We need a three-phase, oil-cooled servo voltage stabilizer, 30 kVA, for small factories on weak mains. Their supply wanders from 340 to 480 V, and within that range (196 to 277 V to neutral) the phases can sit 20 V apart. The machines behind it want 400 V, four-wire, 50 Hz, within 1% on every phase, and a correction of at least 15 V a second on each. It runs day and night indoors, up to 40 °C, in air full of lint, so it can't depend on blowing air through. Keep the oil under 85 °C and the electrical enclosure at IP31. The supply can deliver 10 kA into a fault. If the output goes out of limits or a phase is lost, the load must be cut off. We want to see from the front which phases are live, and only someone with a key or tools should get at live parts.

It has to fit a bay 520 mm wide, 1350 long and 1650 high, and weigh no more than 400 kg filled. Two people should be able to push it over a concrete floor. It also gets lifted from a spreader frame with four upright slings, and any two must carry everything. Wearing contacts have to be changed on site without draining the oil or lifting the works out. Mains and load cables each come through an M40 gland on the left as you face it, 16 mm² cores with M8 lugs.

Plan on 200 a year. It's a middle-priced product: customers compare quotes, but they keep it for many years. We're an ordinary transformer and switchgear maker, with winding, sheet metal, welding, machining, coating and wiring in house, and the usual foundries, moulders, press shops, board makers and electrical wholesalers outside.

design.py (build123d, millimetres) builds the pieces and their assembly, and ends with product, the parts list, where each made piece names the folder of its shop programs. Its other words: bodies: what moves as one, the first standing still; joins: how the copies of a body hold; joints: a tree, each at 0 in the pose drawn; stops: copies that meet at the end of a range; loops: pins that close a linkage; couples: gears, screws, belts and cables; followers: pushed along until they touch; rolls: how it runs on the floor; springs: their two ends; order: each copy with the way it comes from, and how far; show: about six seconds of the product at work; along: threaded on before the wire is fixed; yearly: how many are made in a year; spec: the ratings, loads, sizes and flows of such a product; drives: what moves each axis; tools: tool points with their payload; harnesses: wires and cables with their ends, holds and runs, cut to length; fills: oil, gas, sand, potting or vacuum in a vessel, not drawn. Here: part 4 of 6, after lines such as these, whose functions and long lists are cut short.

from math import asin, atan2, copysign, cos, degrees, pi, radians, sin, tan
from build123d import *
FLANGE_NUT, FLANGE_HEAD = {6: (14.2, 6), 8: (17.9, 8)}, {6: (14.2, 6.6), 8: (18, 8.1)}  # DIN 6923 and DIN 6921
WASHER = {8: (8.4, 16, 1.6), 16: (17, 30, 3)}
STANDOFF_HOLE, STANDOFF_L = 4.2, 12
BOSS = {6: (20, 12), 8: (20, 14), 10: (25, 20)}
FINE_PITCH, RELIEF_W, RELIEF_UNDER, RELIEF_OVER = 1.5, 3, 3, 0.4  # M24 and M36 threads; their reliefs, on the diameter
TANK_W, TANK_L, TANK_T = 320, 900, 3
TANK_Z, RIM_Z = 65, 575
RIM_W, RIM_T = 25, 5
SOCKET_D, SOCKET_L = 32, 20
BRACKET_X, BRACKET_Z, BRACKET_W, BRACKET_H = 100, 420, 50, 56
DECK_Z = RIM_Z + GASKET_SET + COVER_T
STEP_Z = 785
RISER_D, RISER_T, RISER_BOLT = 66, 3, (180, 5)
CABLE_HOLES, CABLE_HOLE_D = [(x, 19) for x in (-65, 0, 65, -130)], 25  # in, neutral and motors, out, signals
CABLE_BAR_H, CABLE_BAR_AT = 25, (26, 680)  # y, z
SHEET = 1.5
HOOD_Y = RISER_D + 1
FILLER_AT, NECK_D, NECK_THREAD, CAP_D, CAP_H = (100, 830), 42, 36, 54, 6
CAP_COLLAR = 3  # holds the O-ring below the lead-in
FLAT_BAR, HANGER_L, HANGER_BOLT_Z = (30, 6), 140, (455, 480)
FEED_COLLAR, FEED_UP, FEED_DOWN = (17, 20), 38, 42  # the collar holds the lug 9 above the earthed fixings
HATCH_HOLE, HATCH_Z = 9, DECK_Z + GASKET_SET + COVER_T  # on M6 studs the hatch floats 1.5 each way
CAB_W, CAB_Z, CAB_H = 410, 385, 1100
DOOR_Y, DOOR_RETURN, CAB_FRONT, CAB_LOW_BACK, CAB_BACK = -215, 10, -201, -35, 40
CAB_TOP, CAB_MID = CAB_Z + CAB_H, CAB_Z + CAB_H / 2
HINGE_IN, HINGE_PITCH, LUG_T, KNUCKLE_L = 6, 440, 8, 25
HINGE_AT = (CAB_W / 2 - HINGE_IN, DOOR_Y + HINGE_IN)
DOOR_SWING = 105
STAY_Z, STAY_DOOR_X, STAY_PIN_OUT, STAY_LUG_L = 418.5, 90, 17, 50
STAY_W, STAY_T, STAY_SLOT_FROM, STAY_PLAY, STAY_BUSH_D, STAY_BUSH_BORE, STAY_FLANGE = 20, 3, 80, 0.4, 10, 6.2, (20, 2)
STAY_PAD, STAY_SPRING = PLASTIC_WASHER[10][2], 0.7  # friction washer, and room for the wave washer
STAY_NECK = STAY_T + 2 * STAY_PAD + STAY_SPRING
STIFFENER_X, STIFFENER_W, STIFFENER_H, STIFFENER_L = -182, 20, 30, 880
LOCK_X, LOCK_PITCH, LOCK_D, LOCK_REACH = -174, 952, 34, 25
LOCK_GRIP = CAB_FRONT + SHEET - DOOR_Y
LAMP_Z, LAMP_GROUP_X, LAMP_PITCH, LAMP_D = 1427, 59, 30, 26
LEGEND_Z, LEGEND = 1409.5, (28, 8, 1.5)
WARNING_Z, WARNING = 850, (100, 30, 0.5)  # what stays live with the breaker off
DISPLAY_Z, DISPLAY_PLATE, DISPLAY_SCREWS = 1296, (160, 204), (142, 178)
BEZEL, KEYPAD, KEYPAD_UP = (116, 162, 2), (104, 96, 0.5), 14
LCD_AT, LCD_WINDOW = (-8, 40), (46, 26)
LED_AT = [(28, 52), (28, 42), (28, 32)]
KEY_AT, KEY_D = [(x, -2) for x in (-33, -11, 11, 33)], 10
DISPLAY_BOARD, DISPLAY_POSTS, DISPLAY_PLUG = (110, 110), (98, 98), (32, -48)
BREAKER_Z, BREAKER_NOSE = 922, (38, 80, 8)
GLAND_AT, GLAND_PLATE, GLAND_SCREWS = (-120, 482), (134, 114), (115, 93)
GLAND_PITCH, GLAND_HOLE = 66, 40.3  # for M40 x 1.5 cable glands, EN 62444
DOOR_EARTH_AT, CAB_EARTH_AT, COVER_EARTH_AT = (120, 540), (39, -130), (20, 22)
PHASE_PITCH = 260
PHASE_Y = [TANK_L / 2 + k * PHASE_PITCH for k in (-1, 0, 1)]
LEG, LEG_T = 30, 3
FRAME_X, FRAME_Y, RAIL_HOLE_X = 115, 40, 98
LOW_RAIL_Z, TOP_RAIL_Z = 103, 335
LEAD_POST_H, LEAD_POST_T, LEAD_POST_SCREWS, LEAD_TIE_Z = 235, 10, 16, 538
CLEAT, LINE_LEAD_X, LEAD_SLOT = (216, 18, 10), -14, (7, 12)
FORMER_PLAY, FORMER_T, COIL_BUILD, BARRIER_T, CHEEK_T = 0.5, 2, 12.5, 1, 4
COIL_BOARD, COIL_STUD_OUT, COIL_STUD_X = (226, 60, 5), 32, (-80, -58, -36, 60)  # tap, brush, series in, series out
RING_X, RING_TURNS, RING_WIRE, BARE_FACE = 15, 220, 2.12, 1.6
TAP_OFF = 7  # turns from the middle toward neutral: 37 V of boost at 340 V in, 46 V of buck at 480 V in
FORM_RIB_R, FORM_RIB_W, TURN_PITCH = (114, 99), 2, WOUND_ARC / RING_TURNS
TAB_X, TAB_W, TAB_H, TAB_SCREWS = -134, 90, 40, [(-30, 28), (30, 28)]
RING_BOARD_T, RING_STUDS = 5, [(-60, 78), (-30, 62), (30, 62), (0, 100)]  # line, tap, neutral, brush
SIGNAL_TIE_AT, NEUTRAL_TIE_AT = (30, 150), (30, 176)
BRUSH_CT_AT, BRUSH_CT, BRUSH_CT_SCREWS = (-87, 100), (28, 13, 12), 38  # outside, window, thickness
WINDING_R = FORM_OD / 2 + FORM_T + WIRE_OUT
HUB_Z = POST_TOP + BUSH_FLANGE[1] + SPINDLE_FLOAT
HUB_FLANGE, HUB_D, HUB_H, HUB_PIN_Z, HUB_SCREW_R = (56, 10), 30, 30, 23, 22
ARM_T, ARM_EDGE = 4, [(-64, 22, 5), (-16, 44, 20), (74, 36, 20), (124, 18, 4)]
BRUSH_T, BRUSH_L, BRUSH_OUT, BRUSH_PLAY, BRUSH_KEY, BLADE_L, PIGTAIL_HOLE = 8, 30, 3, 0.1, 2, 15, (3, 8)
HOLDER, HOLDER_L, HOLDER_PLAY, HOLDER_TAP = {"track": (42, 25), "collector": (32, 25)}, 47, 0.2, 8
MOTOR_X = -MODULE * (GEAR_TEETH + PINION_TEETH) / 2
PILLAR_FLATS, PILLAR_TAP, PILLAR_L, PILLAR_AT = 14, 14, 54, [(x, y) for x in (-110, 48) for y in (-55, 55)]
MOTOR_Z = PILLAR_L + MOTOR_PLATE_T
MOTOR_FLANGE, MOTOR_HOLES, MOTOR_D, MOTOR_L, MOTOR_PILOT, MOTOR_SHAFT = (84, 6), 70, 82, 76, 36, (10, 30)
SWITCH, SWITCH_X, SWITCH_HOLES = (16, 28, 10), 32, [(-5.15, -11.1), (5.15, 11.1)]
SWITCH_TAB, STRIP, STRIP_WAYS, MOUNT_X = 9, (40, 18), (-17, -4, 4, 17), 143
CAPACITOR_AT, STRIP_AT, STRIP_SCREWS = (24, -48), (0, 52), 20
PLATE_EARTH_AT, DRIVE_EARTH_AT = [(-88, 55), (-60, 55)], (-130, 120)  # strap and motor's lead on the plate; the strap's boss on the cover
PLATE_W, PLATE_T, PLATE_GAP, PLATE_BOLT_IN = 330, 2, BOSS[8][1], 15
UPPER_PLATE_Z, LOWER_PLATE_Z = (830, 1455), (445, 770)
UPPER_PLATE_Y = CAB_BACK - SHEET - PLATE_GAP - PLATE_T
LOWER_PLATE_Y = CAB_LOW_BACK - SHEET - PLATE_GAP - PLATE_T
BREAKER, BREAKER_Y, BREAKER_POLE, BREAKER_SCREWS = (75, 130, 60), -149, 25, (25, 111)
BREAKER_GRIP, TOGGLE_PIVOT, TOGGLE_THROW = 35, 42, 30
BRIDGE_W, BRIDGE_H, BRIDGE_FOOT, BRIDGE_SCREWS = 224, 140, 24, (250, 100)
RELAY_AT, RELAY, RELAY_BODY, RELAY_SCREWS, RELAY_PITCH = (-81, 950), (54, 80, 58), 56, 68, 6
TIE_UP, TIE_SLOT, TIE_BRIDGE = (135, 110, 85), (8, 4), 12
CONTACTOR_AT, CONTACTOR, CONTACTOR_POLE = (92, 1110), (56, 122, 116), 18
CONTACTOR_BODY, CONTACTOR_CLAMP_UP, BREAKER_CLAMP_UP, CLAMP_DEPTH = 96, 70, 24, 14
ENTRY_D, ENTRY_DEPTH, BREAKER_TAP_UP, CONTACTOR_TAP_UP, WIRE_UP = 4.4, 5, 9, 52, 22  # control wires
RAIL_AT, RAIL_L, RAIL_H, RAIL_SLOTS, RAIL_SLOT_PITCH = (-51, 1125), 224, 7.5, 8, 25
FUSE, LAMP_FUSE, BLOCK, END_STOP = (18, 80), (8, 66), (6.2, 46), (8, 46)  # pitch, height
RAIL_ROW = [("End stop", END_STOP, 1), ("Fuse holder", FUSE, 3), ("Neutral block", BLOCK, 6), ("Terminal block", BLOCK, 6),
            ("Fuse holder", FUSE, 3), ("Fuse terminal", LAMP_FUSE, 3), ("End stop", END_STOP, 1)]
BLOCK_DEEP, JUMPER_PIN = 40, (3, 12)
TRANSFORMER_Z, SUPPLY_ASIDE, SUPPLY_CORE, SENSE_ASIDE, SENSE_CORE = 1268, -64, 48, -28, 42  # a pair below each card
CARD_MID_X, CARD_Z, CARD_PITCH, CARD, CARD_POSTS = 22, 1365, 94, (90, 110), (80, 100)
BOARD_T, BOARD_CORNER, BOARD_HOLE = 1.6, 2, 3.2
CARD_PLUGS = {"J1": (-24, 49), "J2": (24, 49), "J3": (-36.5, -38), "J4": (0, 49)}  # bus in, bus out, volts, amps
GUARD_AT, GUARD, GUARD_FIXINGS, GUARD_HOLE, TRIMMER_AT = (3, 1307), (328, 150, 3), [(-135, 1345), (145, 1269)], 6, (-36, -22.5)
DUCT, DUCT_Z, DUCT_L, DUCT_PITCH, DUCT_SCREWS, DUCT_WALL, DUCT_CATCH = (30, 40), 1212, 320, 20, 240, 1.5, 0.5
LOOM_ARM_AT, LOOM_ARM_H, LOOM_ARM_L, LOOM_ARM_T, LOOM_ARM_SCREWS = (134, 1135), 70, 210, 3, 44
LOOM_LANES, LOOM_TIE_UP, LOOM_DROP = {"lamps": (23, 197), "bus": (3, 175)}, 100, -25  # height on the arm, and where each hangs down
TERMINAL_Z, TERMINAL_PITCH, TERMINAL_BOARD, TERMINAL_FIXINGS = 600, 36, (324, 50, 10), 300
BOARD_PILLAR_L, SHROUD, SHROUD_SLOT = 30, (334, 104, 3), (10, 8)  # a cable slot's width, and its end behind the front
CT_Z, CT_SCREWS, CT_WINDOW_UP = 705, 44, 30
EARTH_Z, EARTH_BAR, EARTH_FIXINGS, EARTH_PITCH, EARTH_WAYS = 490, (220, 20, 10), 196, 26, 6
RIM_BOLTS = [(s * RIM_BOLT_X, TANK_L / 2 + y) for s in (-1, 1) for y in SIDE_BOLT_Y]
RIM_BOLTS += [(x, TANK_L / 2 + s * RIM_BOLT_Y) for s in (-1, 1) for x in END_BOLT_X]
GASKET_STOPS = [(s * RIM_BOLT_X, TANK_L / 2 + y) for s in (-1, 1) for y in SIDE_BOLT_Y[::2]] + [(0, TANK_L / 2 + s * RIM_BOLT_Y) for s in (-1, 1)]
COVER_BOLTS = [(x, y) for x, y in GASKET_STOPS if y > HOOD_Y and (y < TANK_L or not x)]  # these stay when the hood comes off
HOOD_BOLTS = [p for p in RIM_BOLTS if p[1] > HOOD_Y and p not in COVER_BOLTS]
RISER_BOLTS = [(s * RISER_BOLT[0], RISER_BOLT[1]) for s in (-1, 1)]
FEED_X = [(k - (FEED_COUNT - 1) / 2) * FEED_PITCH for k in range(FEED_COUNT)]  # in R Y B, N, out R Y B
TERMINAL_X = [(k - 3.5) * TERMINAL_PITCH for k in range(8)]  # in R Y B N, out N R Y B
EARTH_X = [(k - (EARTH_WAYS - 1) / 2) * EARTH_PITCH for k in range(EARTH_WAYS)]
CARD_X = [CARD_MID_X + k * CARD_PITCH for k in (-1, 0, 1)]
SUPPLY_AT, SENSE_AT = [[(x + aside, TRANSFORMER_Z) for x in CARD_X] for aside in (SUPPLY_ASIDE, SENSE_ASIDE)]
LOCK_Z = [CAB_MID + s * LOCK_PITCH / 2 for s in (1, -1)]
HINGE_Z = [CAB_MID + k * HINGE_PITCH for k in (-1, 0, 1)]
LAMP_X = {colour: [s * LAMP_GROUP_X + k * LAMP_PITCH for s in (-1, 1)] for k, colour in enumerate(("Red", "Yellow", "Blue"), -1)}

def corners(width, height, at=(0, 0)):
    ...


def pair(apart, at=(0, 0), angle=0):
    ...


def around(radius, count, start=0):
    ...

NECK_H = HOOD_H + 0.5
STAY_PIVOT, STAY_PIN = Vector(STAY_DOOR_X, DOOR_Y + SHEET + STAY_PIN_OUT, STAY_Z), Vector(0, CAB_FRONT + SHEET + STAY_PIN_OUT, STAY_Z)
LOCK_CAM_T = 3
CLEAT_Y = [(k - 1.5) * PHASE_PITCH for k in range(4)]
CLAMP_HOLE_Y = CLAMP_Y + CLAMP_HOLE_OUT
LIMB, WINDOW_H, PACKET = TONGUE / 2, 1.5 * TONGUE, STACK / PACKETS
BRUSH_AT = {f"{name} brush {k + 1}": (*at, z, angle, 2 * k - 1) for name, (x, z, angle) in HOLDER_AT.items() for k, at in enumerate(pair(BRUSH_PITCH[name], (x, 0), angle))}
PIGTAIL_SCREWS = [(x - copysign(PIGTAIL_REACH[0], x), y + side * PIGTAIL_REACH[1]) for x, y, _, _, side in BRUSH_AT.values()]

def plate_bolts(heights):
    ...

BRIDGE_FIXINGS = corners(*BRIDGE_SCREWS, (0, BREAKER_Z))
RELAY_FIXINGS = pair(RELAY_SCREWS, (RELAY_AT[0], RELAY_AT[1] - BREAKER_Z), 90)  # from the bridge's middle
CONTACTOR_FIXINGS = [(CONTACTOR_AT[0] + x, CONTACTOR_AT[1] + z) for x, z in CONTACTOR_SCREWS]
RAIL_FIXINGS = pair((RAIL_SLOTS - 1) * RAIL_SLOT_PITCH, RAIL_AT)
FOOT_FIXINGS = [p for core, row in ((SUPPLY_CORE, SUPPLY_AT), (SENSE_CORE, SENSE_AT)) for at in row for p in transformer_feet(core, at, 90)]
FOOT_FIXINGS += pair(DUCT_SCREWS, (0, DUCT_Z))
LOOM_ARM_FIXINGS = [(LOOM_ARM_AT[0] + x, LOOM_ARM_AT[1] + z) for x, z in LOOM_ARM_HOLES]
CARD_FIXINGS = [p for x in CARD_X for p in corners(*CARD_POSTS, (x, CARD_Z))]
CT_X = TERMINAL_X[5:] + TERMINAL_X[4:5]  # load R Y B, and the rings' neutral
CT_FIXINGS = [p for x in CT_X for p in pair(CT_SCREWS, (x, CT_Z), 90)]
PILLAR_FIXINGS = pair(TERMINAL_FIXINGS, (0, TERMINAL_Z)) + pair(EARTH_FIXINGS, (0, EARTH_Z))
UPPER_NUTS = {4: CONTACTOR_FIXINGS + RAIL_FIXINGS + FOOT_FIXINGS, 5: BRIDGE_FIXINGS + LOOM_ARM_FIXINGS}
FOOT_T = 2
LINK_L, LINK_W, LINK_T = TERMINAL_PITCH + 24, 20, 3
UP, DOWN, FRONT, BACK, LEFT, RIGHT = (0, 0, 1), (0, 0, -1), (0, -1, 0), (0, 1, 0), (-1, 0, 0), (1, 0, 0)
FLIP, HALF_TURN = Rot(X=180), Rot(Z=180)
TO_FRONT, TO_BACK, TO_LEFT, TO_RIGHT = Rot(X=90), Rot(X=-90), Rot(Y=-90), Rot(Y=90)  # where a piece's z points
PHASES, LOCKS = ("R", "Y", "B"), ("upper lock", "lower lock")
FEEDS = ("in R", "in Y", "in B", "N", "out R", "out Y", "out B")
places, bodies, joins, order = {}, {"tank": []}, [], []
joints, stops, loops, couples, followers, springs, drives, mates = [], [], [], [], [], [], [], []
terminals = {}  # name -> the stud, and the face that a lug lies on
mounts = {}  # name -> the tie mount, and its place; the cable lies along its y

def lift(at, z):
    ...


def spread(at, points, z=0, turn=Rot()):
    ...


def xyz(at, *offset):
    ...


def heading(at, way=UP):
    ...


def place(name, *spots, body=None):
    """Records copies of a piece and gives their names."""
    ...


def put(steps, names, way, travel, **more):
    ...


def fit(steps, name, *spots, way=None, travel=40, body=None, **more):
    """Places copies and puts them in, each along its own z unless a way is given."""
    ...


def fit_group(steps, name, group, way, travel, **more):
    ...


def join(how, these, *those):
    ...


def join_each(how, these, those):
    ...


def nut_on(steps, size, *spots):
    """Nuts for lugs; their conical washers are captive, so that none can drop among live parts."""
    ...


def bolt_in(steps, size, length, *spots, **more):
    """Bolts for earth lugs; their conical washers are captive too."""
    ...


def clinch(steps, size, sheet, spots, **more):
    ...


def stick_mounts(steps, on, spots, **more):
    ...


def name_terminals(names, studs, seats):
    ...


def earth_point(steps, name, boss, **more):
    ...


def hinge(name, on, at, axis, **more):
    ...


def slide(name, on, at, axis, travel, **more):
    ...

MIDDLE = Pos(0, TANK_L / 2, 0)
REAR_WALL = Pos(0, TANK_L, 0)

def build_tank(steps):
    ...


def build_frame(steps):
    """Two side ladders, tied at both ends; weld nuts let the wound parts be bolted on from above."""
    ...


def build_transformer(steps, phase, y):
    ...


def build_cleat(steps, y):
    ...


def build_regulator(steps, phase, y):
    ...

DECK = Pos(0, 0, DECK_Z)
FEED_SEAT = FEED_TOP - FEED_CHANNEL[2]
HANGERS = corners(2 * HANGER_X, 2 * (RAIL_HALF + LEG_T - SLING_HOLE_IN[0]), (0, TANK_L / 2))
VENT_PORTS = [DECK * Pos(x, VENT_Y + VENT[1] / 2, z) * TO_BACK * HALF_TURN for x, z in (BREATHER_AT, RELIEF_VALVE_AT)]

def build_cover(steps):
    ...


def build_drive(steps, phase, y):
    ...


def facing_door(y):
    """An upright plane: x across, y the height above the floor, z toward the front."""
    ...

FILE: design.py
UPPER, LOWER, BRIDGE, DOOR = [facing_door(y) for y in (UPPER_PLATE_Y, LOWER_PLATE_Y, BREAKER_Y, DOOR_Y)]
RIGHT_WALL, GLAND_SIDE = [at * Rot(Z=-90) * TO_FRONT for at in (Pos(CAB_W / 2 - SHEET, 0), Pos(-CAB_W / 2, *GLAND_AT))]
# Tie mounts: across, height, and 90 where the cable runs level
UPPER_MOUNTS = {"blocks": (-52, 1010, 0), "neutral block": (-90, 930, 0), "step": (0, 845, 0), "taps": (-15, 1010, 90), "taps foot": (22, 900, 0),
                "card B": (120, 1440, 90), "card Y": (45, 1440, 90), "card R": (-45, 1440, 90), "relay supply": (-150, 1040, 0)}
LOWER_MOUNTS = {name: (26 * k - 41, 756, 0) for k, name in enumerate(("control neutral", "tank earth", "neutral", "neutral sensor"))}
BRIDGE_MOUNTS = {"relay phases": (-89, 866, 0), "relay neutral": (-63, 866, 0)}
WALL_MOUNTS = {"wall foot": (62, 800, 0), "wall middle": (62, 1100, 0), "wall head": (62, 1390, 0), "wall bus": (15, 1350, 0), "wall bus foot": (15, 1210, 0)}
DOOR_MOUNTS = {"door bus": (58, 1110, 0), "door display": (58, 1180, 0), "door lamps": (88, 1110, 0), "door side": (125, 1225, 0),
               "door middle": (125, 1340, 0), "door head": (0, 1396, 90)}


def mount_spots(face, table):
    return {name: face * Pos(u, v) * Rot(Z=angle) for name, (u, v, angle) in table.items()}


def build_upper_plate(steps):
    plate = fit(steps, "Upper plate", UPPER * Pos(0, UPPER_PLATE_Z[0]))
    join("press", fit(steps, "Standoff M3x12", *spread(UPPER, CARD_FIXINGS, -PLATE_T), way=BACK), *plate)
    for size, nuts in UPPER_NUTS.items():
        clinch(steps, size, plate, spread(UPPER, nuts, -PLATE_T, FLIP))
    fit(steps, "Guard pillar", *spread(UPPER, GUARD_FIXINGS))
    fit(steps, "Flange bolt M6x12", *spread(UPPER, GUARD_FIXINGS, -PLATE_T, FLIP))
    fit(steps, "Control card", *spread(UPPER, [(x, CARD_Z) for x in CARD_X], STANDOFF_L - PLATE_T))
    fit(steps, "Screw M3x6", *spread(UPPER, CARD_FIXINGS, STANDOFF_L - PLATE_T + BOARD_T))
    fit(steps, "Sensing transformer", *spread(UPPER, SENSE_AT, 0, Rot(Z=90)))
    fit(steps, "Supply transformer", *spread(UPPER, SUPPLY_AT, 0, Rot(Z=90)))
    fit(steps, "Wire duct", UPPER * Pos(0, DUCT_Z))
    fit(steps, "Screw M4x8", *spread(UPPER, FOOT_FIXINGS, FOOT_T))
    fit(steps, "Contactor", UPPER * Pos(*CONTACTOR_AT))
    fit(steps, "Screw M4x10", *spread(UPPER, CONTACTOR_FIXINGS, 4))
    rail = fit(steps, "DIN rail", UPPER * Pos(*RAIL_AT))
    fit(steps, "Screw M4x6", *spread(UPPER, RAIL_FIXINGS, 1))
    x = RAIL_AT[0] - sum(pitch * count for _, (pitch, _), count in RAIL_ROW) / 2
    for name, (pitch, _), count in RAIL_ROW:
        for _ in range(count):
            join("snap", fit(steps, name, UPPER * Pos(x + pitch / 2, RAIL_AT[1], RAIL_H)), *rail)
            x += pitch
    jumper = fit(steps, "Neutral jumper", places["Neutral block"][0] * Pos(2.5 * BLOCK[0], 0, BLOCK_DEEP))
    join("press", jumper, *[f"Neutral block-{k + 1}" for k in range(6)])  # its legs are sprung
    mates.extend([[*rail, "DIN rail"], ["Fuse holder-1", "DIN foot"]])
    stick_mounts(steps, plate, mount_spots(UPPER, UPPER_MOUNTS))
    fit(steps, "Loom arm", UPPER * Pos(*LOOM_ARM_AT))
    fit(steps, "Screw M5x8", *spread(UPPER, LOOM_ARM_FIXINGS, LOOM_ARM_T))
    seat, group = BRIDGE * Pos(0, BREAKER_Z), []
    bridge = fit(group, "Breaker bridge", UPPER * Pos(0, BREAKER_Z))
    clinch(group, 4, bridge, spread(seat, corners(*BREAKER_SCREWS) + RELAY_FIXINGS, -PLATE_T, FLIP))
    fit_group(steps, "bridge", group, FRONT, 40)
    fit(steps, "Screw M5x8", *spread(UPPER, BRIDGE_FIXINGS, PLATE_T))
    pivot = lift(seat, TOGGLE_PIVOT)
    breaker = place("Breaker", seat) + place("Breaker toggle", pivot * Rot(X=-TOGGLE_THROW / 2), body="breaker")
    put(steps, breaker, FRONT, 40)
    hinge("breaker", "tank", pivot, RIGHT, range=[0, TOGGLE_THROW], holds_by=breaker)
    fit(steps, "Screw M4x40", *spread(seat, corners(*BREAKER_SCREWS), BREAKER_GRIP), travel=70)
    fit(steps, "Overcurrent relay", BRIDGE * Pos(*RELAY_AT))
    fit(steps, "Screw M4x8", *spread(seat, RELAY_FIXINGS, FOOT_T))
    stick_mounts(steps, bridge, mount_spots(BRIDGE, BRIDGE_MOUNTS))


def build_lower_plate(steps):
    plate = fit(steps, "Lower plate", LOWER * Pos(0, LOWER_PLATE_Z[0]))
    clinch(steps, 4, plate, spread(LOWER, CT_FIXINGS, -PLATE_T, FLIP))
    stick_mounts(steps, plate, mount_spots(LOWER, LOWER_MOUNTS))
    fit(steps, "Board pillar", *spread(LOWER, PILLAR_FIXINGS))
    fit(steps, "Flange bolt M6x16", *spread(LOWER, PILLAR_FIXINGS, -PLATE_T, FLIP))
    fit(steps, "Current transformer", *spread(LOWER, [(x, CT_Z) for x in CT_X]))
    fit(steps, "Screw M4x8", *spread(LOWER, CT_FIXINGS, FOOT_T))
    board, thick, group = LOWER * Pos(0, TERMINAL_Z, BOARD_PILLAR_L), TERMINAL_BOARD[2], []
    row, seat = [(x, 0) for x in TERMINAL_X], thick + FLANGE_NUT[8][1]
    fit(group, "Power terminal board", board)
    fit(group, "Brass washer M8", *spread(board, row, 0, FLIP))
    studs = fit(group, "Power stud M8x40", *spread(board, row, -WASHER[8][2], FLIP), travel=50)
    mates.extend([[studs[0], "stud M8"], [studs[-1], "stud M8"]])
    fit(group, "Brass flange nut M8", *spread(board, row, thick), travel=35)
    fit(group, "Neutral link", lift(board, seat))
    seats = spread(board, row[:3], seat) + spread(board, row[3:5], seat + LINK_T) + spread(board, row[5:], seat)
    nut_on(group, 8, *seats)
    name_terminals(["mains R", "mains Y", "mains B", "mains N", "load N", "load R", "load Y", "load B"], studs, seats)
    fit_group(steps, "power terminals", group, FRONT, 40)
    fit(steps, "Set screw M6x30", *spread(board, pair(TERMINAL_FIXINGS), (thick + 30) / 2))
    fit(steps, "Board pillar", *spread(board, pair(TERMINAL_FIXINGS), thick))
    bar = LOWER * Pos(0, EARTH_Z, BOARD_PILLAR_L)
    fit(steps, "Earth bar", bar)
    fit(steps, "Flange bolt M6x16", *spread(bar, pair(EARTH_FIXINGS), EARTH_BAR[2]))
    ways = spread(bar, [(x, 0) for x in EARTH_X], EARTH_BAR[2])
    bolts = bolt_in(steps, 8, 16, *ways[:2]) + bolt_in(steps, 6, 12, *ways[2:])
    name_terminals([f"earth {k + 1}" for k in range(EARTH_WAYS)], bolts, ways)


def build_cabinet(steps):
    shell = fit(steps, "Cabinet shell", Pos(0, 0, CAB_MID))
    left = fit(steps, "Left side", Pos(-CAB_W / 2, 0, CAB_MID), way=LEFT)
    right = fit(steps, "Right side", Pos(CAB_W / 2, 0, CAB_MID), way=RIGHT, travel=50)
    join("weld", left + right, *shell)  # corner seams, ground flush
    lugs = fit(steps, "Hinge lug", *[Pos(*HINGE_AT, z) for z in HINGE_Z], way=FRONT)
    join("weld", lugs, *right)
    plates = ((UPPER, UPPER_PLATE_Z, "upper plate", build_upper_plate), (LOWER, LOWER_PLATE_Z, "lower plate", build_lower_plate))
    feet = [at for face, heights, *_ in plates for at in spread(face, plate_bolts(heights), -PLATE_T - PLATE_GAP)]
    earth = Pos(*CAB_EARTH_AT, CAB_Z + SHEET)
    join("weld", fit(steps, "Plate boss", *feet) + fit(steps, "Earth boss", earth), *shell)
    join("weld", fit(steps, "Stay lug", Pos(STAY_PIN) * Pos(0, -STAY_PIN_OUT)), *shell)
    join_each("press", fit(steps, "Hinge pin", *[Pos(*HINGE_AT, z - LUG_T) for z in HINGE_Z]), lugs)
    clinch(steps, 4, left, spread(GLAND_SIDE, corners(*GLAND_SCREWS), -SHEET, FLIP))
    earth_point(steps, "cabinet earth", earth)
    join("snap", fit(steps, "Cable grommet", *spread(Pos(), CABLE_HOLES, STEP_Z), travel=15), *shell)
    stick_mounts(steps, right, mount_spots(RIGHT_WALL, WALL_MOUNTS))
    for face, heights, name, build in plates:
        group = []
        build(group)
        fit_group(steps, name, group, FRONT, 260)
        fit(steps, "Flange bolt M8x12", *spread(face, plate_bolts(heights)))


def build_gland_plate(steps):
    plate = fit(steps, "Gland plate", GLAND_SIDE)
    fit(steps, "Screw M4x8", *spread(GLAND_SIDE, corners(*GLAND_SCREWS), SHEET))
    holes = spread(GLAND_SIDE, pair(GLAND_PITCH))
    join("snap", fit(steps, "Blind grommet", *holes), *plate)
    mates.extend([*plate, "gland hole M40", xyz(at, 0, 0, SHEET), list(LEFT)] for at in holes)


def stay_pin(steps, at, *way, **more):
    """A bolt holds the bush on its lug; under the flange a wave washer presses two friction washers on the stay."""
    over, under = [heading(at, (0, 0, 22)), *way], [heading(at, (0, 0, -10)), *way]
    fit(steps, "Friction washer", at, path=list(way) or [[0, 40, 0]], **more)
    washer = fit(steps, "Friction washer", lift(at, STAY_PAD + STAY_T), path=over, **more)
    fit(steps, "Wave washer", lift(at, 2 * STAY_PAD + STAY_T), path=over, **more)
    bush = fit(steps, "Stay bush", at, path=over, **more)
    fit(steps, "Bolt M6x20", lift(at, STAY_NECK + STAY_FLANGE[1]), path=over, **more)
    fit(steps, "Lock nut M6", lift(at, -LEG_T) * FLIP, path=under, **more)
    return bush, washer


def build_door(steps):
    group, display = [], []
    door = fit(group, "Door", DOOR * Pos(0, CAB_MID), body="door")
    join("weld", fit(group, "Hinge knuckle", *[Pos(*HINGE_AT, z + KNUCKLE_L) * FLIP for z in HINGE_Z], way=BACK, body="door"), *door)
    join("weld", fit(group, "Door stiffener", DOOR * Pos(STIFFENER_X, CAB_MID, -SHEET), way=BACK, body="door"), *door)
    earth = DOOR * Pos(*DOOR_EARTH_AT, -SHEET) * FLIP
    join("weld", fit(group, "Earth boss", earth, body="door"), *door)
    pivot, along = Pos(STAY_PIVOT) * Pos(0, 0, STAY_T + 2 * STAY_PAD) * Rot(Y=180), (STAY_PIN - STAY_PIVOT).normalized()
    join("weld", fit(group, "Stay lug", pivot * Pos(0, -STAY_PIN_OUT), way=BACK, body="door"), *door)
    earth_point(group, "door earth", earth, body="door")
    stay = fit(group, "Door stay", lift(Pos(STAY_PIVOT), STAY_PAD) * Rot(Z=degrees(atan2(along.Y, along.X))), way=BACK, body="door stay")
    stay_pin(group, pivot, body="door")
    stick_mounts(group, door, {name: lift(at, -SHEET) * Rot(Y=180) for name, at in mount_spots(DOOR, DOOR_MOUNTS).items()}, body="door")
    panel = DOOR * Pos(0, DISPLAY_Z)
    clinch(group, 4, door, spread(panel, corners(*DISPLAY_SCREWS), -SHEET, FLIP), body="door")
    join("glue", fit(group, "Door seal", DOOR * Pos(0, CAB_MID, -SHEET), way=BACK, body="door"), *door)
    for colour, row in LAMP_X.items():
        spots = spread(DOOR, [(x, LAMP_Z) for x in row])
        fit(group, colour + " lamp", *spots, travel=50, body="door")
        fit(group, "Lamp nut", *[lift(at, -SHEET) * FLIP for at in spots], travel=50, body="door")
    mates.append([*door, "22 mm hole", xyz(DOOR, LAMP_X["Red"][0], LAMP_Z), list(FRONT)])
    join("glue", fit(group, "Legend plate", *spread(DOOR, pair(2 * LAMP_GROUP_X, (0, LEGEND_Z))), body="door"), *door)
    join("glue", fit(group, "Warning label", DOOR * Pos(0, WARNING_Z), body="door"), *door)

    plate = fit(display, "Display plate", panel, body="door")
    posts, parts = corners(*DISPLAY_POSTS, (0, KEYPAD_UP)), lift(panel, SHEET - STANDOFF_L)
    join("press", fit(display, "Standoff M3x12", *spread(panel, posts, SHEET, FLIP), way=FRONT, body="door"), *plate)
    bezel = fit(display, "Display bezel", lift(panel, SHEET), body="door")
    join("glue", bezel, *plate)
    join("glue", fit(display, "Keypad overlay", lift(panel, SHEET + BEZEL[2]), body="door"), *bezel)
    card = []
    board = fit(card, "Display board", parts * Pos(0, KEYPAD_UP) * Rot(Y=180), body="door")
    join("solder", fit(card, "Display", parts * Pos(*LCD_AT), body="door") + fit(card, "Status LED", *spread(parts, LED_AT), body="door"), *board)
    for key, at in zip(("menu", "up", "down", "set"), spread(parts, KEY_AT)):
        unit = place("Key switch", at, body="door") + place("Key button", at, body=key + " key")
        put(card, unit, FRONT, 30)
        join("solder", unit[:1], *board)
        slide(key + " key", "door", at, BACK, 0.5)
    fit_group(display, "display card", card, BACK, 30)
    fit(display, "Screw M3x6", *spread(parts, posts, -BOARD_T, FLIP), body="door")
    fit_group(group, "display", display, FRONT, 40)
    fit(group, "Screw M4x8", *spread(panel, corners(*DISPLAY_SCREWS), SHEET), body="door")

    hinge("door", "tank", Pos(*HINGE_AT, CAB_MID), UP, range=[0, DOOR_SWING], after={"upper lock": 90, "lower lock": 90})
    swing = joints[-1]
    hinge("door stay", "door", Pos(STAY_PIVOT), UP)
    loops.append({"between": ["door stay", "tank"], "type": "slot", "at": list(STAY_PIN), "axis": list(UP), "along": [round(c, 5) for c in along]})
    for name, z, axis in zip(LOCKS, LOCK_Z, (FRONT, BACK)):
        at = DOOR * Pos(LOCK_X, z)
        lock = place("Lock housing", at, body="door") + place("Lock spindle", at, body=name)
        put(group, lock, FRONT, 30)
        fit(group, "Lock nut", lift(at, -SHEET) * FLIP * Rot(Z=30), body="door")
        hinge(name, "door", at, axis, range=[0, 90], holds_by=lock)
    fit_group(steps, "door", group, None, 0, turn={"at": [*HINGE_AT, CAB_MID], "axis": list(UP), "angle": 90}, path=[[0, 0, 25], [60, 0, 0]])
    pin, washer = stay_pin(steps, Pos(STAY_PIN), [0, GLAND_AT[0] - STAY_PIN.Y, 0], [0, 0, 55], [-260, 0, 0])  # fitted with the door open; led in by the cable window
    stops.append({"joint": "door", "at": DOOR_SWING, "between": stay + pin})
    swing["holds_by"] = washer + stay
    for name, z in zip(LOCKS, LOCK_Z):  # the cams go on once the door hangs
        at = DOOR * Pos(LOCK_X, z, -LOCK_GRIP)
        fit(steps, "Lock cam", at, way=BACK, travel=15, body=name)
        fit(steps, "Screw M5x8", lift(at, -LOCK_CAM_T) * FLIP, travel=15, body=name)


def build_machine(steps):
    build_tank(steps)
    active, cover, cabinet, hood, cap = [], [], [], [], []
    build_frame(active)
    for phase, y in zip(PHASES, PHASE_Y):
        build_transformer(active, phase, y)
    for y in PHASE_Y:
        build_cleat(active, y)
    for phase, y in zip(PHASES, PHASE_Y):
        build_regulator(active, phase, y)
    for turn in (HALF_TURN, Rot()):
        for y in CLEAT_Y[1:-1]:
            foot = MIDDLE * Pos(0, y, TOP_RAIL_Z - LEG / 2) * turn * Pos(FRAME_X, 0) * Rot(Z=90) * TO_FRONT
            fit(active, "Lead post", foot)
            fit(active, "Screw M4x16", *spread(foot, pair(LEAD_POST_SCREWS), LEAD_POST_T))
    build_cover(cover)
    fit_group(active, "cover", cover, UP, 160)
    for x, y in HANGERS:
        heads = [lift(Pos(x, y, z) * (TO_RIGHT if x > 0 else TO_LEFT), FLAT_BAR[1] / 2) for z in HANGER_BOLT_Z]
        fit(active, "Hanger bolt M8x20", *heads)  # they also earth the frame
        fit(active, "Flange nut M8", *[lift(at, -FLAT_BAR[1] - LEG_T) * FLIP for at in heads], path=[[copysign(32, -x), 0, 0], [0, copysign(100, y - TANK_L / 2), 0]])
    fit(active, "Combi nut M8", *[terminals["oil " + net][1] for net in FEEDS], travel=45)  # tightened and inspected in the open, before tanking
    fit(steps, "Cover gasket", Pos(0, 0, RIM_Z))
    fit(steps, "Gasket stop", *spread(Pos(), GASKET_STOPS, RIM_Z))
    fit_group(steps, "active part", active, UP, 520)

    def bolt_down(bolt, points, grip=0):
        """The teeth of flange bolts and nuts bond hood, cover and tank through their paint."""
        fit(steps, bolt, *spread(DECK, points, grip))
        fit(steps, "Flange nut M8", *spread(Pos(), points, RIM_Z - RIM_T, FLIP), travel=250 if points[0][1] > HOOD_Y else 25)

    bolt_down("Flange bolt M8x30", [p for p in RIM_BOLTS if p[1] < HOOD_Y])
    bolt_down("Bolt M8x30", COVER_BOLTS)
    for name, port in zip(("Relief valve", "Breather"), VENT_PORTS[::-1]):
        fit(steps, name, lift(port, SOCKET_L))
    for phase, y in zip(PHASES, PHASE_Y):
        build_drive(steps, phase, y)
    build_cabinet(cabinet)
    fit_group(steps, "cabinet", cabinet, None, 0, path=[[0, 0, 10], [0, -120, 0]])
    for inward, at in zip((1, -1), spread(Pos(), RISER_BOLTS, STEP_Z + SHEET)):
        fit(steps, "Flange bolt M8x20", at, path=[[0, 0, 22], [inward * 25, 0, 0], [0, -260, 0]])
    fit(steps, "Flange nut M8", *spread(Pos(), RISER_BOLTS, STEP_Z - RISER_T, FLIP), travel=25)
    fit(steps, "Flange bolt M8x12", *spread(facing_door(CAB_LOW_BACK - SHEET), pair(2 * BRACKET_X, (0, BRACKET_Z))))
    join("snap", fit(steps, "Duct cover", UPPER * Pos(0, DUCT_Z, DUCT[1]), path=[[0, -21, 0], [0, 0, 45], [0, -200, 0]]), "Wire duct-1")
    shroud = LOWER * Pos(0, TERMINAL_Z, 2 * BOARD_PILLAR_L + TERMINAL_BOARD[2])
    fit(steps, "Terminal shroud", shroud, travel=100)
    fit(steps, "Flange bolt M6x12", *spread(shroud, pair(TERMINAL_FIXINGS), SHROUD[2]))
    fit(steps, "Card guard", UPPER * Pos(*GUARD_AT, PILLAR_L), travel=180)
    fit(steps, "Flange bolt M6x12", *spread(UPPER, GUARD_FIXINGS, PILLAR_L + GUARD[2]))
    build_door(steps)
    build_gland_plate(steps)
    join("weld", fit(hood, "Hood", DECK), *fit(hood, "Hood end", DECK * REAR_WALL, way=BACK))
    fit_group(steps, "hood", hood, UP, 220)
    bolt_down("Flange bolt M8x30", HOOD_BOLTS, SHEET)
    fit(cap, "Filler cap", DECK * Pos(*FILLER_AT, NECK_H))
    fit(cap, "Cap seal", DECK * Pos(*FILLER_AT, NECK_H - CAP_COLLAR - RELIEF_W / 2), way=DOWN)
    fit_group(steps, "filler cap", cap, UP, 40)


build_machine(order)


# ======== Wiring
# Supply: mains, 340 to 480 V, four wire, 52 A, on the left four studs; load, 400 V, 43.3 A, on the right four.
# Each phase: stud, breaker, feed-through, series winding, feed-through, contactor, current transformer, stud; 16 mm2.
# Each ring lies between its series winding's input and neutral; brush and tap feed the primary; 15.8 A, 4 mm2.
# Nothing opens ring or brush loop alone, which would leave the series transformer open under load. A current transformer on each brush lead,
# and one on the rings' neutral, feed the overcurrent relay; over 18 A it fires the breaker's shunt trip, in 60 s at 24 A, in 0.6 s at 160 A.
# Both coils are wound the same way: the brush boosts toward the ring's line end, clockwise from above, and bucks toward neutral.
# From the track: two brushes, each with its pigtail of 1.5 mm2, arm, two more pigtails and brushes, collector ring, brush stud.
# Control, phase to neutral, fuses of 2 A: taps on the breaker's mains side feed the input lamps and each card's supply transformer, 196 to 277 V.
# Taps ahead of the contactor, at the regulated 231 V, feed the motors by their cards, and the sensing transformers;
# phase R also feeds the overcurrent relay, and phase B the contactor's coil through the relays of all three cards.
# Shunt trip: phase R's fuse, link from the relay's supply clamp, its volt-free contact, coil, the relay's neutral clamp.
# Taps behind the contactor feed the output lamps; fuses of 0.5 A.
# Each motor, 240 V, 0.15 A: boost and buck from its card's triacs, by terminal blocks, motor trunk, strip and limit switches.
# Each card reads input volts from its supply transformer, output volts from its sensing transformer, and amps from its current transformer.
# Bus, 10 to 15 V, 0.3 A in all, and RS-485: cards R, Y and B, display board. All three cards feed it, so it outlasts a lost phase.
# Earth: bar to cabinet and tank cover, 16 mm2; bar to door, and cover to each motor plate, 4 mm2; each motor's earth lead to its plate.
# Access: the door opens only by key and the hood is bolted (IEC 61439-1); behind the door, the studs and the cards' mains side are boxed in by clear guards.
COLOURS = dict(zip(PHASES, ("red", "yellow", "blue")))
INPUT_A, LOAD_A, BRUSH_A, RING_A, MOTOR_A, CONTROL_A, LAMP_A, BUS_A, SIGNAL_A = 52, 43.3, 15.8, 9, 0.15, 0.2, 0.005, 0.25, 0.03
BUS = {"RAW": "red", "GND": "black", "A": "white", "B": "green"}
VOLTS = {"AC1": "orange", "GND": "black", "AC2": "violet", "SENSE": "pink", "MID": "grey"}
MOTOR_CABLE, LAMP_CABLE, BUS_CABLE, AMPS_CABLE, OIL_CABLE = "3x0.5 cable", "7x0.5 flex cable", "4x0.25 flex cable", "2x0.25 cable", "2x0.25 PTFE cable"
CABLE_D = {MOTOR_CABLE: 5.1, LAMP_CABLE: 7.1, BUS_CABLE: 4.8, AMPS_CABLE: 4.2, OIL_CABLE: 3.6}
AIR_LUG_Z = DECK_Z + FEED_SEAT + FEED_COLLAR[1]
harnesses = []


def lug(name, out, **more):
    stud, seat = terminals[name]
    size = next((size for size in ("M4", "M6") if size in stud), "M8")
    return {"on": stud, "by": "ring " + size, "at": xyz(seat), "out": list(out), "row": heading(seat), **more}


def wire_end(copy, by, at, out):
    return {"on": copy, "by": by, "at": list(at), "out": list(out)}


def lead(name, net, size, amps, after, start, *way, free=0):
    """One wire from end to end, dressed along points and holds unless it has a free length."""
    *middle, end = way
    holds, via = {}, ["a", free]
    for item in middle:
        if isinstance(item, dict):
            holds[f"h{len(holds) + 1}"] = item
            via += [f"h{len(holds)}", 0]
        else:
            via.append(list(item))
    harnesses.append({"name": name, "after": after, "ends": {"a": start, "b": end}, "holds": holds,
                      "runs": [{"via": [*via, "b"], "dressed": not free}], "wires": [[net, "a.1", "b.1", size, amps]]})


def tied(name, along, across):
    """A hold for a bundle of that thickness on a tie mount."""
    copy, at = mounts[name]
    return {"tie": copy, "at": xyz(at, 0, 0, 4.8 + across / 2), "along": list(along)}


def on_bar(x, across):
    """The way down past the riser's cable bar."""
    y, z = CABLE_BAR_AT[0] + across / 2 + 0.3, CABLE_BAR_AT[1]
    return (x, y, z + 22), {"tie": "Cable bar-1", "at": [x, y, z], "along": list(DOWN)}, (x, y, z - 25)


def on_plate(x, z, up):
    return xyz(UPPER, x, z, up)


class Loom:
    """A harness that branches."""

    def __init__(self, name, after):
        self.ends, self.holds, self.runs, self.wires, self.cables = {}, {}, [], [], []
        harnesses.append({"name": name, "after": after, **vars(self)})

    def cable(self, kind, start, end, cores, amps, pins=None):
        """Cores are net and colour; they lie on pins 1, 2, 3 unless the far end's pins are given."""
        self.cables.append({"kind": kind, "d": CABLE_D[kind], "from": start, "to": end, "cores": [
            [net, str(k + 1), str(pins[k] if pins else k + 1), colour, amps] for k, (net, colour) in enumerate(cores)]})

    def jacket_end(self, name, at, along, **more):
        self.ends[name] = {"by": "strip", "at": list(at), "along": list(along), **more}
        return name

    def run(self, *way, free=0, **more):
        """Through names and points; dressed, unless it has a free length."""
        via = [item for stop in way for item in ([stop, free] if isinstance(stop, str) else [list(stop)])]
        self.runs.append({"via": via[:-1], "dressed": not free, **more})

    def straight(self, one, other):
        self.run(one, other, free=round((Vector(self.holds[one]["at"]) - Vector(self.holds[other]["at"])).length))

    def fork(self, name, at, along):
        self.holds[name] = {"at": list(at), "along": list(along)}
        return name

    def tie(self, name, along, across):
        self.holds[name] = tied(name, along, across) | ({"after": "@door"} if name in DOOR_MOUNTS else {})
        return name


def on_ring_board(k, at, along):
    """A tie on the outer face of a ring terminal board."""
    return {"tie": f"Ring terminal board-{k + 1}", "at": [RING_X + TAB_X - RING_BOARD_T - 2.1, PHASE_Y[k] + at[0], TOP_RAIL_Z + at[1]], "along": list(along)}

def wire_tank(k, phase, y):
    """Leads under oil are PTFE covered, with crimped lugs."""
    thin, thick, late, comb = f"4 mm2 PTFE {COLOURS[phase]}", f"16 mm2 PTFE {COLOURS[phase]}", "@regulator " + phase, f"Lead cleat-{k + 1}"
    stud_y, cleat_y, coil_top = y - CLAMP_HOLE_Y - COIL_STUD_OUT, y - PHASE_PITCH / 2, LOW_RAIL_Z + LIMB + WINDOW_H - CHEEK_T
    window_y, window_z, line_z, tap = y + BRUSH_CT_AT[0], TOP_RAIL_Z + BRUSH_CT_AT[1], TOP_RAIL_Z + RING_STUDS[0][1], TAP_OFF * TURN_PITCH
    p1, p2, s1, s2 = COIL_STUD_X

    def under(name, x, z):
        """Round the board's edge; the lug lies palm to palm under that of the lead."""
        return (x, stud_y - 36, 232), (x, stud_y - 36, z), lug(f"{name} {phase}", FRONT, row=list(DOWN))

    def cleat(x, across=3.5):
        return {"by": "tape", "on": comb, "at": [x, cleat_y + CLEAT[1] / 2 - LEAD_SLOT[1] + across / 2, TOP_RAIL_Z + CLEAT[2] / 2], "along": list(UP)}

    def on_ring(angle, z, out=0):
        u, v = around(WINDING_R + out, 1, angle)[0]
        return round(RING_X + u, 2), round(y + v, 2), z

    def ring_end(angle, z):
        return wire_end(f"Ring winding-{k + 1}", "lead", on_ring(angle, z), (*around(1, 1, angle)[0], 0))

    def taped(angle):
        return {"by": "tape", "on": f"Ring winding-{k + 1}", "at": list(on_ring(angle, 397, 1.8)), "along": [*around(1, 1, angle - 90)[0], 0]}

    primary, series, coil = f"Primary winding-{k + 1}", f"Series winding-{k + 1}", "@coil terminals " + phase
    lead("Primary start " + phase, "TAP " + phase, thin, BRUSH_A, coil, wire_end(primary, "lead", (-20, y - 47, coil_top), UP),
         (-20, y - 47, 243), (-70, y - 56, 243), (p1, stud_y, 236), *under("P1", p1, 272))
    lead("Primary end " + phase, "BRUSH " + phase, thin, BRUSH_A, coil, wire_end(primary, "lead", (20, y - 47, coil_top), UP),
         (20, y - 47, 245), (-45, y - 64, 245), (p2, stud_y, 238), *under("P2", p2, 272))
    lead("Series start " + phase, "IN " + phase, thick, LOAD_A, coil, wire_end(series, "lead", (-30, y - 63.5, 200), FRONT), (-30, stud_y - 36, 200), *under("S1", s1, 271))
    lead("Series end " + phase, "OUT " + phase, thick, LOAD_A, coil, wire_end(series, "lead", (30, y - 63.5, 160), FRONT), (30, stud_y - 36, 160), *under("S2", s2, 271))

    # The winding ends at its gap; start and end are taped back along the ring to where they are drawn leaving it
    ring = "@ring terminals " + phase
    lead("Ring start " + phase, "IN " + phase, thin, RING_A, ring, ring_end(222, line_z), on_ring(222, line_z, 20), (-132, y - 98, line_z), lug("line " + phase, FRONT))
    lead("Ring end " + phase, "N", thin, RING_A, ring, ring_end(138, 376), on_ring(138, 376, 22), (-120, y + 80, 376), (-132, y + 58, 376), lug("star " + phase, (0, 0.8, -0.6)))
    lead("Ring tap " + phase, "TAP " + phase, thin, BRUSH_A, ring, ring_end(tap, 397), on_ring(tap, 397, 14), on_ring(-7, 397, 5), on_ring(-21, 397, 3.5), on_ring(-35, 397, 3),
         taped(-50), *[on_ring(-angle, 397, 3.5) for angle in range(65, 115, 15)], taped(-125), on_ring(-138, 397, 6), (-132, y - 68, 397), lug("tap " + phase, FRONT))

    lead("Tap lead " + phase, "TAP " + phase, thin, BRUSH_A, comb, lug("P1 " + phase, FRONT), (p1, cleat_y, 276), cleat(p1),
         (p1, cleat_y, 368), (-132, y - 84, 372), (-132, y - 58, 376), lug("tap " + phase, (0, -0.8, -0.6), after=late))
    lead("Brush lead " + phase, "BRUSH " + phase, thin, BRUSH_A, comb, lug("P2 " + phase, FRONT), (p2, cleat_y, 276), cleat(p2),
         (p2, cleat_y, window_z), (-92, window_y, window_z), (-134, window_y, window_z), lug("brush " + phase, FRONT, after=late))
    lead("Line lead " + phase, "IN " + phase, thin, RING_A, comb, lug("S1 " + phase, RIGHT), (LINE_LEAD_X + 4, stud_y, 276), (LINE_LEAD_X, cleat_y, 276), cleat(LINE_LEAD_X),
         (LINE_LEAD_X, cleat_y, 372), (-45, y - 120, 384), (-100, y - 120, 386), (-132, y - 96, 386), lug("line " + phase, (0, -0.8, -0.6), after=late))

    # Up to the cover, clear of the hatches' middles
    for name, net, stud, x, feed_x, amps in (("in", "IN ", "S1 ", s1, FEED_X[k], INPUT_A), ("out", "OUT ", "S2 ", s2, FEED_X[4 + k], LOAD_A)):
        side = 1 if feed_x > 0 else -1
        if k:
            inside, outside, post, last = side * (FRAME_X - 3.2), side * (FRAME_X + LEAD_POST_T + 3.2), f"Lead post-{k + side + 1}", f"Lead post-{side + 2}"
            way = [(x, cleat_y, 450), (inside, cleat_y, 465), {"tie": post, "at": [inside, cleat_y, 495], "along": list(UP), "after": post}, (inside, cleat_y, 527)]
            if k == 2:
                way += [(inside - 3 * side, 520, 527), (inside, 392, 527), (outside, 355, LEAD_TIE_Z),
                        {"tie": last, "at": [outside, cleat_y - PHASE_PITCH, LEAD_TIE_Z], "along": list(FRONT), "after": last}, (outside + 4 * side, 200, 562)]
            else:
                way += [(inside - 3 * side, 260, 527), (inside - 3 * side, 185, 527)]
            way += [(feed_x, 140, 567)]
        else:
            way = [(x, cleat_y, 460), (feed_x, 24, 535), (feed_x, 24, 568)]  # from the front, which leaves room for a socket under the studs
        lead(f"Tank {name} {phase}", net + phase, thick, amps, comb, lug(stud + phase, FRONT), (x, cleat_y, 277), cleat(x, 6), *way, lug(f"oil {name} {phase}", BACK if k else FRONT, after="@cover"))


def wire_brushes(phase, y):
    """Each pigtail has its ferrule tamped into the brush with copper powder and resin; it rises through spring and cap, and loops to the arm with slack for wear."""
    at, arm_top = Pos(RING_X, y, TOP_RAIL_Z), HUB_Z + HUB_FLANGE[1] + ARM_T
    for (name, (u, v, z, _, side)), (_, aside) in zip(BRUSH_AT.items(), PIGTAIL_SCREWS):
        name, out, loop = f"{name} {phase}", copysign(1, u), z + HOLDER_L + 25
        end = lug(name, (out, 0, 0), fitted_in_place=True)
        way = [(u, v, loop), (u - 10 * out, aside - 4 * side, loop), (u - 12 * out, aside, arm_top + 2)]
        lead("Pigtail of " + name, "BRUSH " + phase, f"1.5 mm2 flex PTFE {COLOURS[phase]}", BRUSH_A / 2, end["on"],
             wire_end(bodies[name][0], "ferrule", xyz(at, u, v, z + BRUSH_L - PIGTAIL_HOLE[1]), UP), *[xyz(at, *point) for point in way], end,
             free=106 if "track" in name else 119)


def wire_neutral():
    size, stars = "4 mm2 PTFE black", [xyz(terminals["star " + phase][1])[1] for phase in PHASES]
    for k in (1, 2):
        lead("Star link " + PHASES[k], "N", size, RING_A, "@regulator B", lug("star " + PHASES[k - 1], BACK),
             (-132, stars[k - 1] + 70, 397), (-132, stars[k] - 130, 465), (-136, stars[k], 465), lug("star " + PHASES[k], UP))
    post = on_ring_board(0, NEUTRAL_TIE_AT, FRONT)
    x, y, z = post["at"]
    lead("Tank neutral", "N", size, RING_A, "@regulator R", lug("star R", UP), (-132, y, 440), (-136, y + 35, 480), (x, y + 35, z), post, (x, 115, z), (-80, 115, 533),
         (-24, 140, 533), (0, 140, 569), lug("oil N", BACK, after="@cover"))


def wire_cabinet(k, phase):
    size, step, lug_y = f"16 mm2 {COLOURS[phase]}", k - 1, xyz(terminals["mains R"][1])[1] - 3
    pole_x, pole_y, half = step * BREAKER_POLE, BREAKER_Y - BREAKER_CLAMP_UP, BREAKER[1] / 2 - CLAMP_DEPTH
    lead("Mains " + phase, "MAINS " + phase, size, INPUT_A, "@lower plate", lug("mains " + phase, UP), (TERMINAL_X[k], lug_y, 670), (pole_x, pole_y, 790),
         wire_end("Breaker-1", "ferrule", (pole_x, pole_y, BREAKER_Z - half), DOWN))
    u, v = around(4.6, 3, 150)[-k]
    tie_y, tie_x = UPPER_PLATE_Y - TIE_UP[k], BRIDGE_W / 2 - PLATE_T - 4

    def down_to(name, hole, feed_x):
        x, y = hole[0] + u, hole[1] + v
        return (x, y, STEP_Z + 22), (x, y, STEP_Z - 30), *on_bar(feed_x, 7), (feed_x, 30, AIR_LUG_Z + 3), lug(f"air {name} {phase}", FRONT)

    def tie(x, way):
        return {"tie": "Breaker bridge-1", "at": [x, tie_y, BREAKER_Z], "along": list(way)}

    lead("Feed " + phase, "IN " + phase, size, INPUT_A, "@cabinet", wire_end("Breaker-1", "ferrule", (pole_x, pole_y, BREAKER_Z + half), UP),
         (pole_x, pole_y, 1030 + 12 * k), (-tie_x, tie_y, 1030 + 12 * k), tie(-tie_x, DOWN), (-tie_x, tie_y, 850 + 12 * k), *down_to("in", CABLE_HOLES[0], FEED_X[k]))
    x, y, half = CONTACTOR_AT[0] + step * CONTACTOR_POLE, UPPER_PLATE_Y - CONTACTOR_CLAMP_UP, CONTACTOR_BODY / 2 - CLAMP_DEPTH
    lead("Return " + phase, "OUT " + phase, size, LOAD_A, "@cabinet", wire_end("Contactor-1", "ferrule", (x, y, CONTACTOR_AT[1] - half), DOWN),
         (x, y, 1038), (tie_x - 2, tie_y, 985), tie(tie_x, DOWN), (tie_x, tie_y, 850 + 12 * k), *down_to("out", CABLE_HOLES[2], FEED_X[4 + k]))
    stud_x, window_y, arm_x = TERMINAL_X[5 + k], LOWER_PLATE_Y - CT_WINDOW_UP, LOOM_ARM_AT[0] + LOOM_ARM_T + 4
    on_arm = {"tie": "Loom arm-1", "at": [arm_x, tie_y, LOOM_ARM_AT[1] + LOOM_DROP], "along": list(DOWN)}
    lead("Load " + phase, "LOAD " + phase, size, LOAD_A, "@lower plate", wire_end("Contactor-1", "ferrule", (x, y, CONTACTOR_AT[1] + half), UP),
         (x, y, 1225 - 12 * k), (arm_x + 6, tie_y, 1225 - 12 * k), (arm_x, tie_y, 1140), on_arm, (arm_x, tie_y, 1080), (BRIDGE_W / 2 + 4, tie_y, 1000), tie(BRIDGE_W / 2 + 4, DOWN),
         (BRIDGE_W / 2 + 4, tie_y, 835), (stud_x, window_y, 760), (stud_x, window_y, 675), (stud_x, lug_y, 640), lug("load " + phase, UP))


def wire_drive(k, phase, y):
    """Each running lead of the motor passes its limit switch; the capacitor lies between the two."""
    top, after = Pos(RING_X, y, HATCH_Z + MOTOR_Z), f"Terminal strip-{k + 1}"
    strip_y, tab_x = STRIP_AT[1] - STRIP[1] / 2, SWITCH_X + SWITCH[0] / 2 + SWITCH_TAB

    def at(*point):
        return xyz(top, *point)

    def motor(z):
        return wire_end(f"Motor case-{k + 1}", "lead", at(MOTOR_X + MOTOR_D / 2, 0, z), RIGHT)

    def strip(way):
        return wire_end(after, "ferrule", at(STRIP_WAYS[way], strip_y, 10), FRONT)

    lead("Motor common " + phase, "N", "0.5 mm2 black", MOTOR_A, after, motor(45), at(-17, 0, 45), at(-17, 26, 36), at(-17, 26, 10), strip(0))
    (strap_x, _), (lead_x, _), boss_y = *PLATE_EARTH_AT, DRIVE_EARTH_AT[1]
    lead("Motor earth " + phase, "PE", "0.75 mm2 green-yellow", 0, after, wire_end(f"Motor case-{k + 1}", "lead", at(MOTOR_X, MOTOR_D / 2, 45), BACK),
         at(MOTOR_X, 88, 45), at(lead_x, 88, 2), lug("motor earth " + phase, BACK))
    lead("Drive earth " + phase, "PE", "4 mm2 flex green-yellow", 0, after, lug("plate earth " + phase, BACK), at(strap_x, boss_y, 3),
         (RING_X + strap_x, y + boss_y, DECK_Z + BOSS[6][1] + 3), lug("drive earth " + phase, RIGHT))
    for level, (end, colour) in enumerate((("BOOST", "brown"), ("BUCK", "grey"))):
        switch, z, size, name = f"Limit switch-{2 * k + level + 1}", (level + 0.5) * SWITCH[2], "0.5 mm2 " + colour, f"{end.lower()} {phase}"
        net, high, far = f"MOTOR {end} {phase}", 55 - 5 * level, 80 - 12 * level
        lead("Motor " + name, net, size, MOTOR_A, after, motor(high), at(far, -6.6, high), at(far, -6.6, z), wire_end(switch, "solder", at(tab_x, -6.6, z), RIGHT))
        lead("Capacitor " + name, net, size, MOTOR_A, after, wire_end(f"Motor capacitor-{k + 1}", "lead", at(CAPACITOR_AT[0] - 7, CAPACITOR_AT[1], z + 8), RIGHT),
             at(tab_x - 4, CAPACITOR_AT[1], z + 8), at(tab_x - 4, -22, z), wire_end(switch, "solder", at(tab_x - 4, -9, z), FRONT))
        lead("Limit " + name, f"{end} {phase}", size, MOTOR_A, after, wire_end(switch, "solder", at(tab_x - 4, 6, z), BACK),
             at(tab_x - 4, 27, z), at(STRIP_WAYS[3 - level], 27, z), strip(3 - level))


def rail_end(name, number, way):
    """The upper (1) or lower (-1) clamp of a fuse holder or block."""
    high = next(size[1] for kind, size, _ in RAIL_ROW if kind == name)
    return wire_end(f"{name}-{number}", "ferrule", xyz(places[name][number - 1], 0, way * (high / 2 - ENTRY_DEPTH), WIRE_UP - RAIL_H), (0, 0, way))


def leads_of(copy, at, out, row, pitch=5):
    return wire_end(copy, "lead", at, out) | {"row": list(row), "pitch": pitch}


def transformer_leads(kind, k, side, way):
    """From the bobbin, left (-1) or right of the core: the primary downward (-1), the secondary upward."""
    (x, z), core = (SUPPLY_AT[k], SUPPLY_CORE) if kind == "Supply" else (SENSE_AT[k], SENSE_CORE)
    return leads_of(f"{kind} transformer-{k + 1}", on_plate(x + side * core / 4, z + way * core / 3, WIRE_UP), (0, 0, way), FRONT, 4 - way)


def socket(card, reference):
    return {"board": f"Control card-{card + 1}", "ref": reference}


def over_socket(card, reference, up=48):
    x, z = CARD_PLUGS[reference]
    return on_plate(CARD_X[card] + x, CARD_Z + z, up)
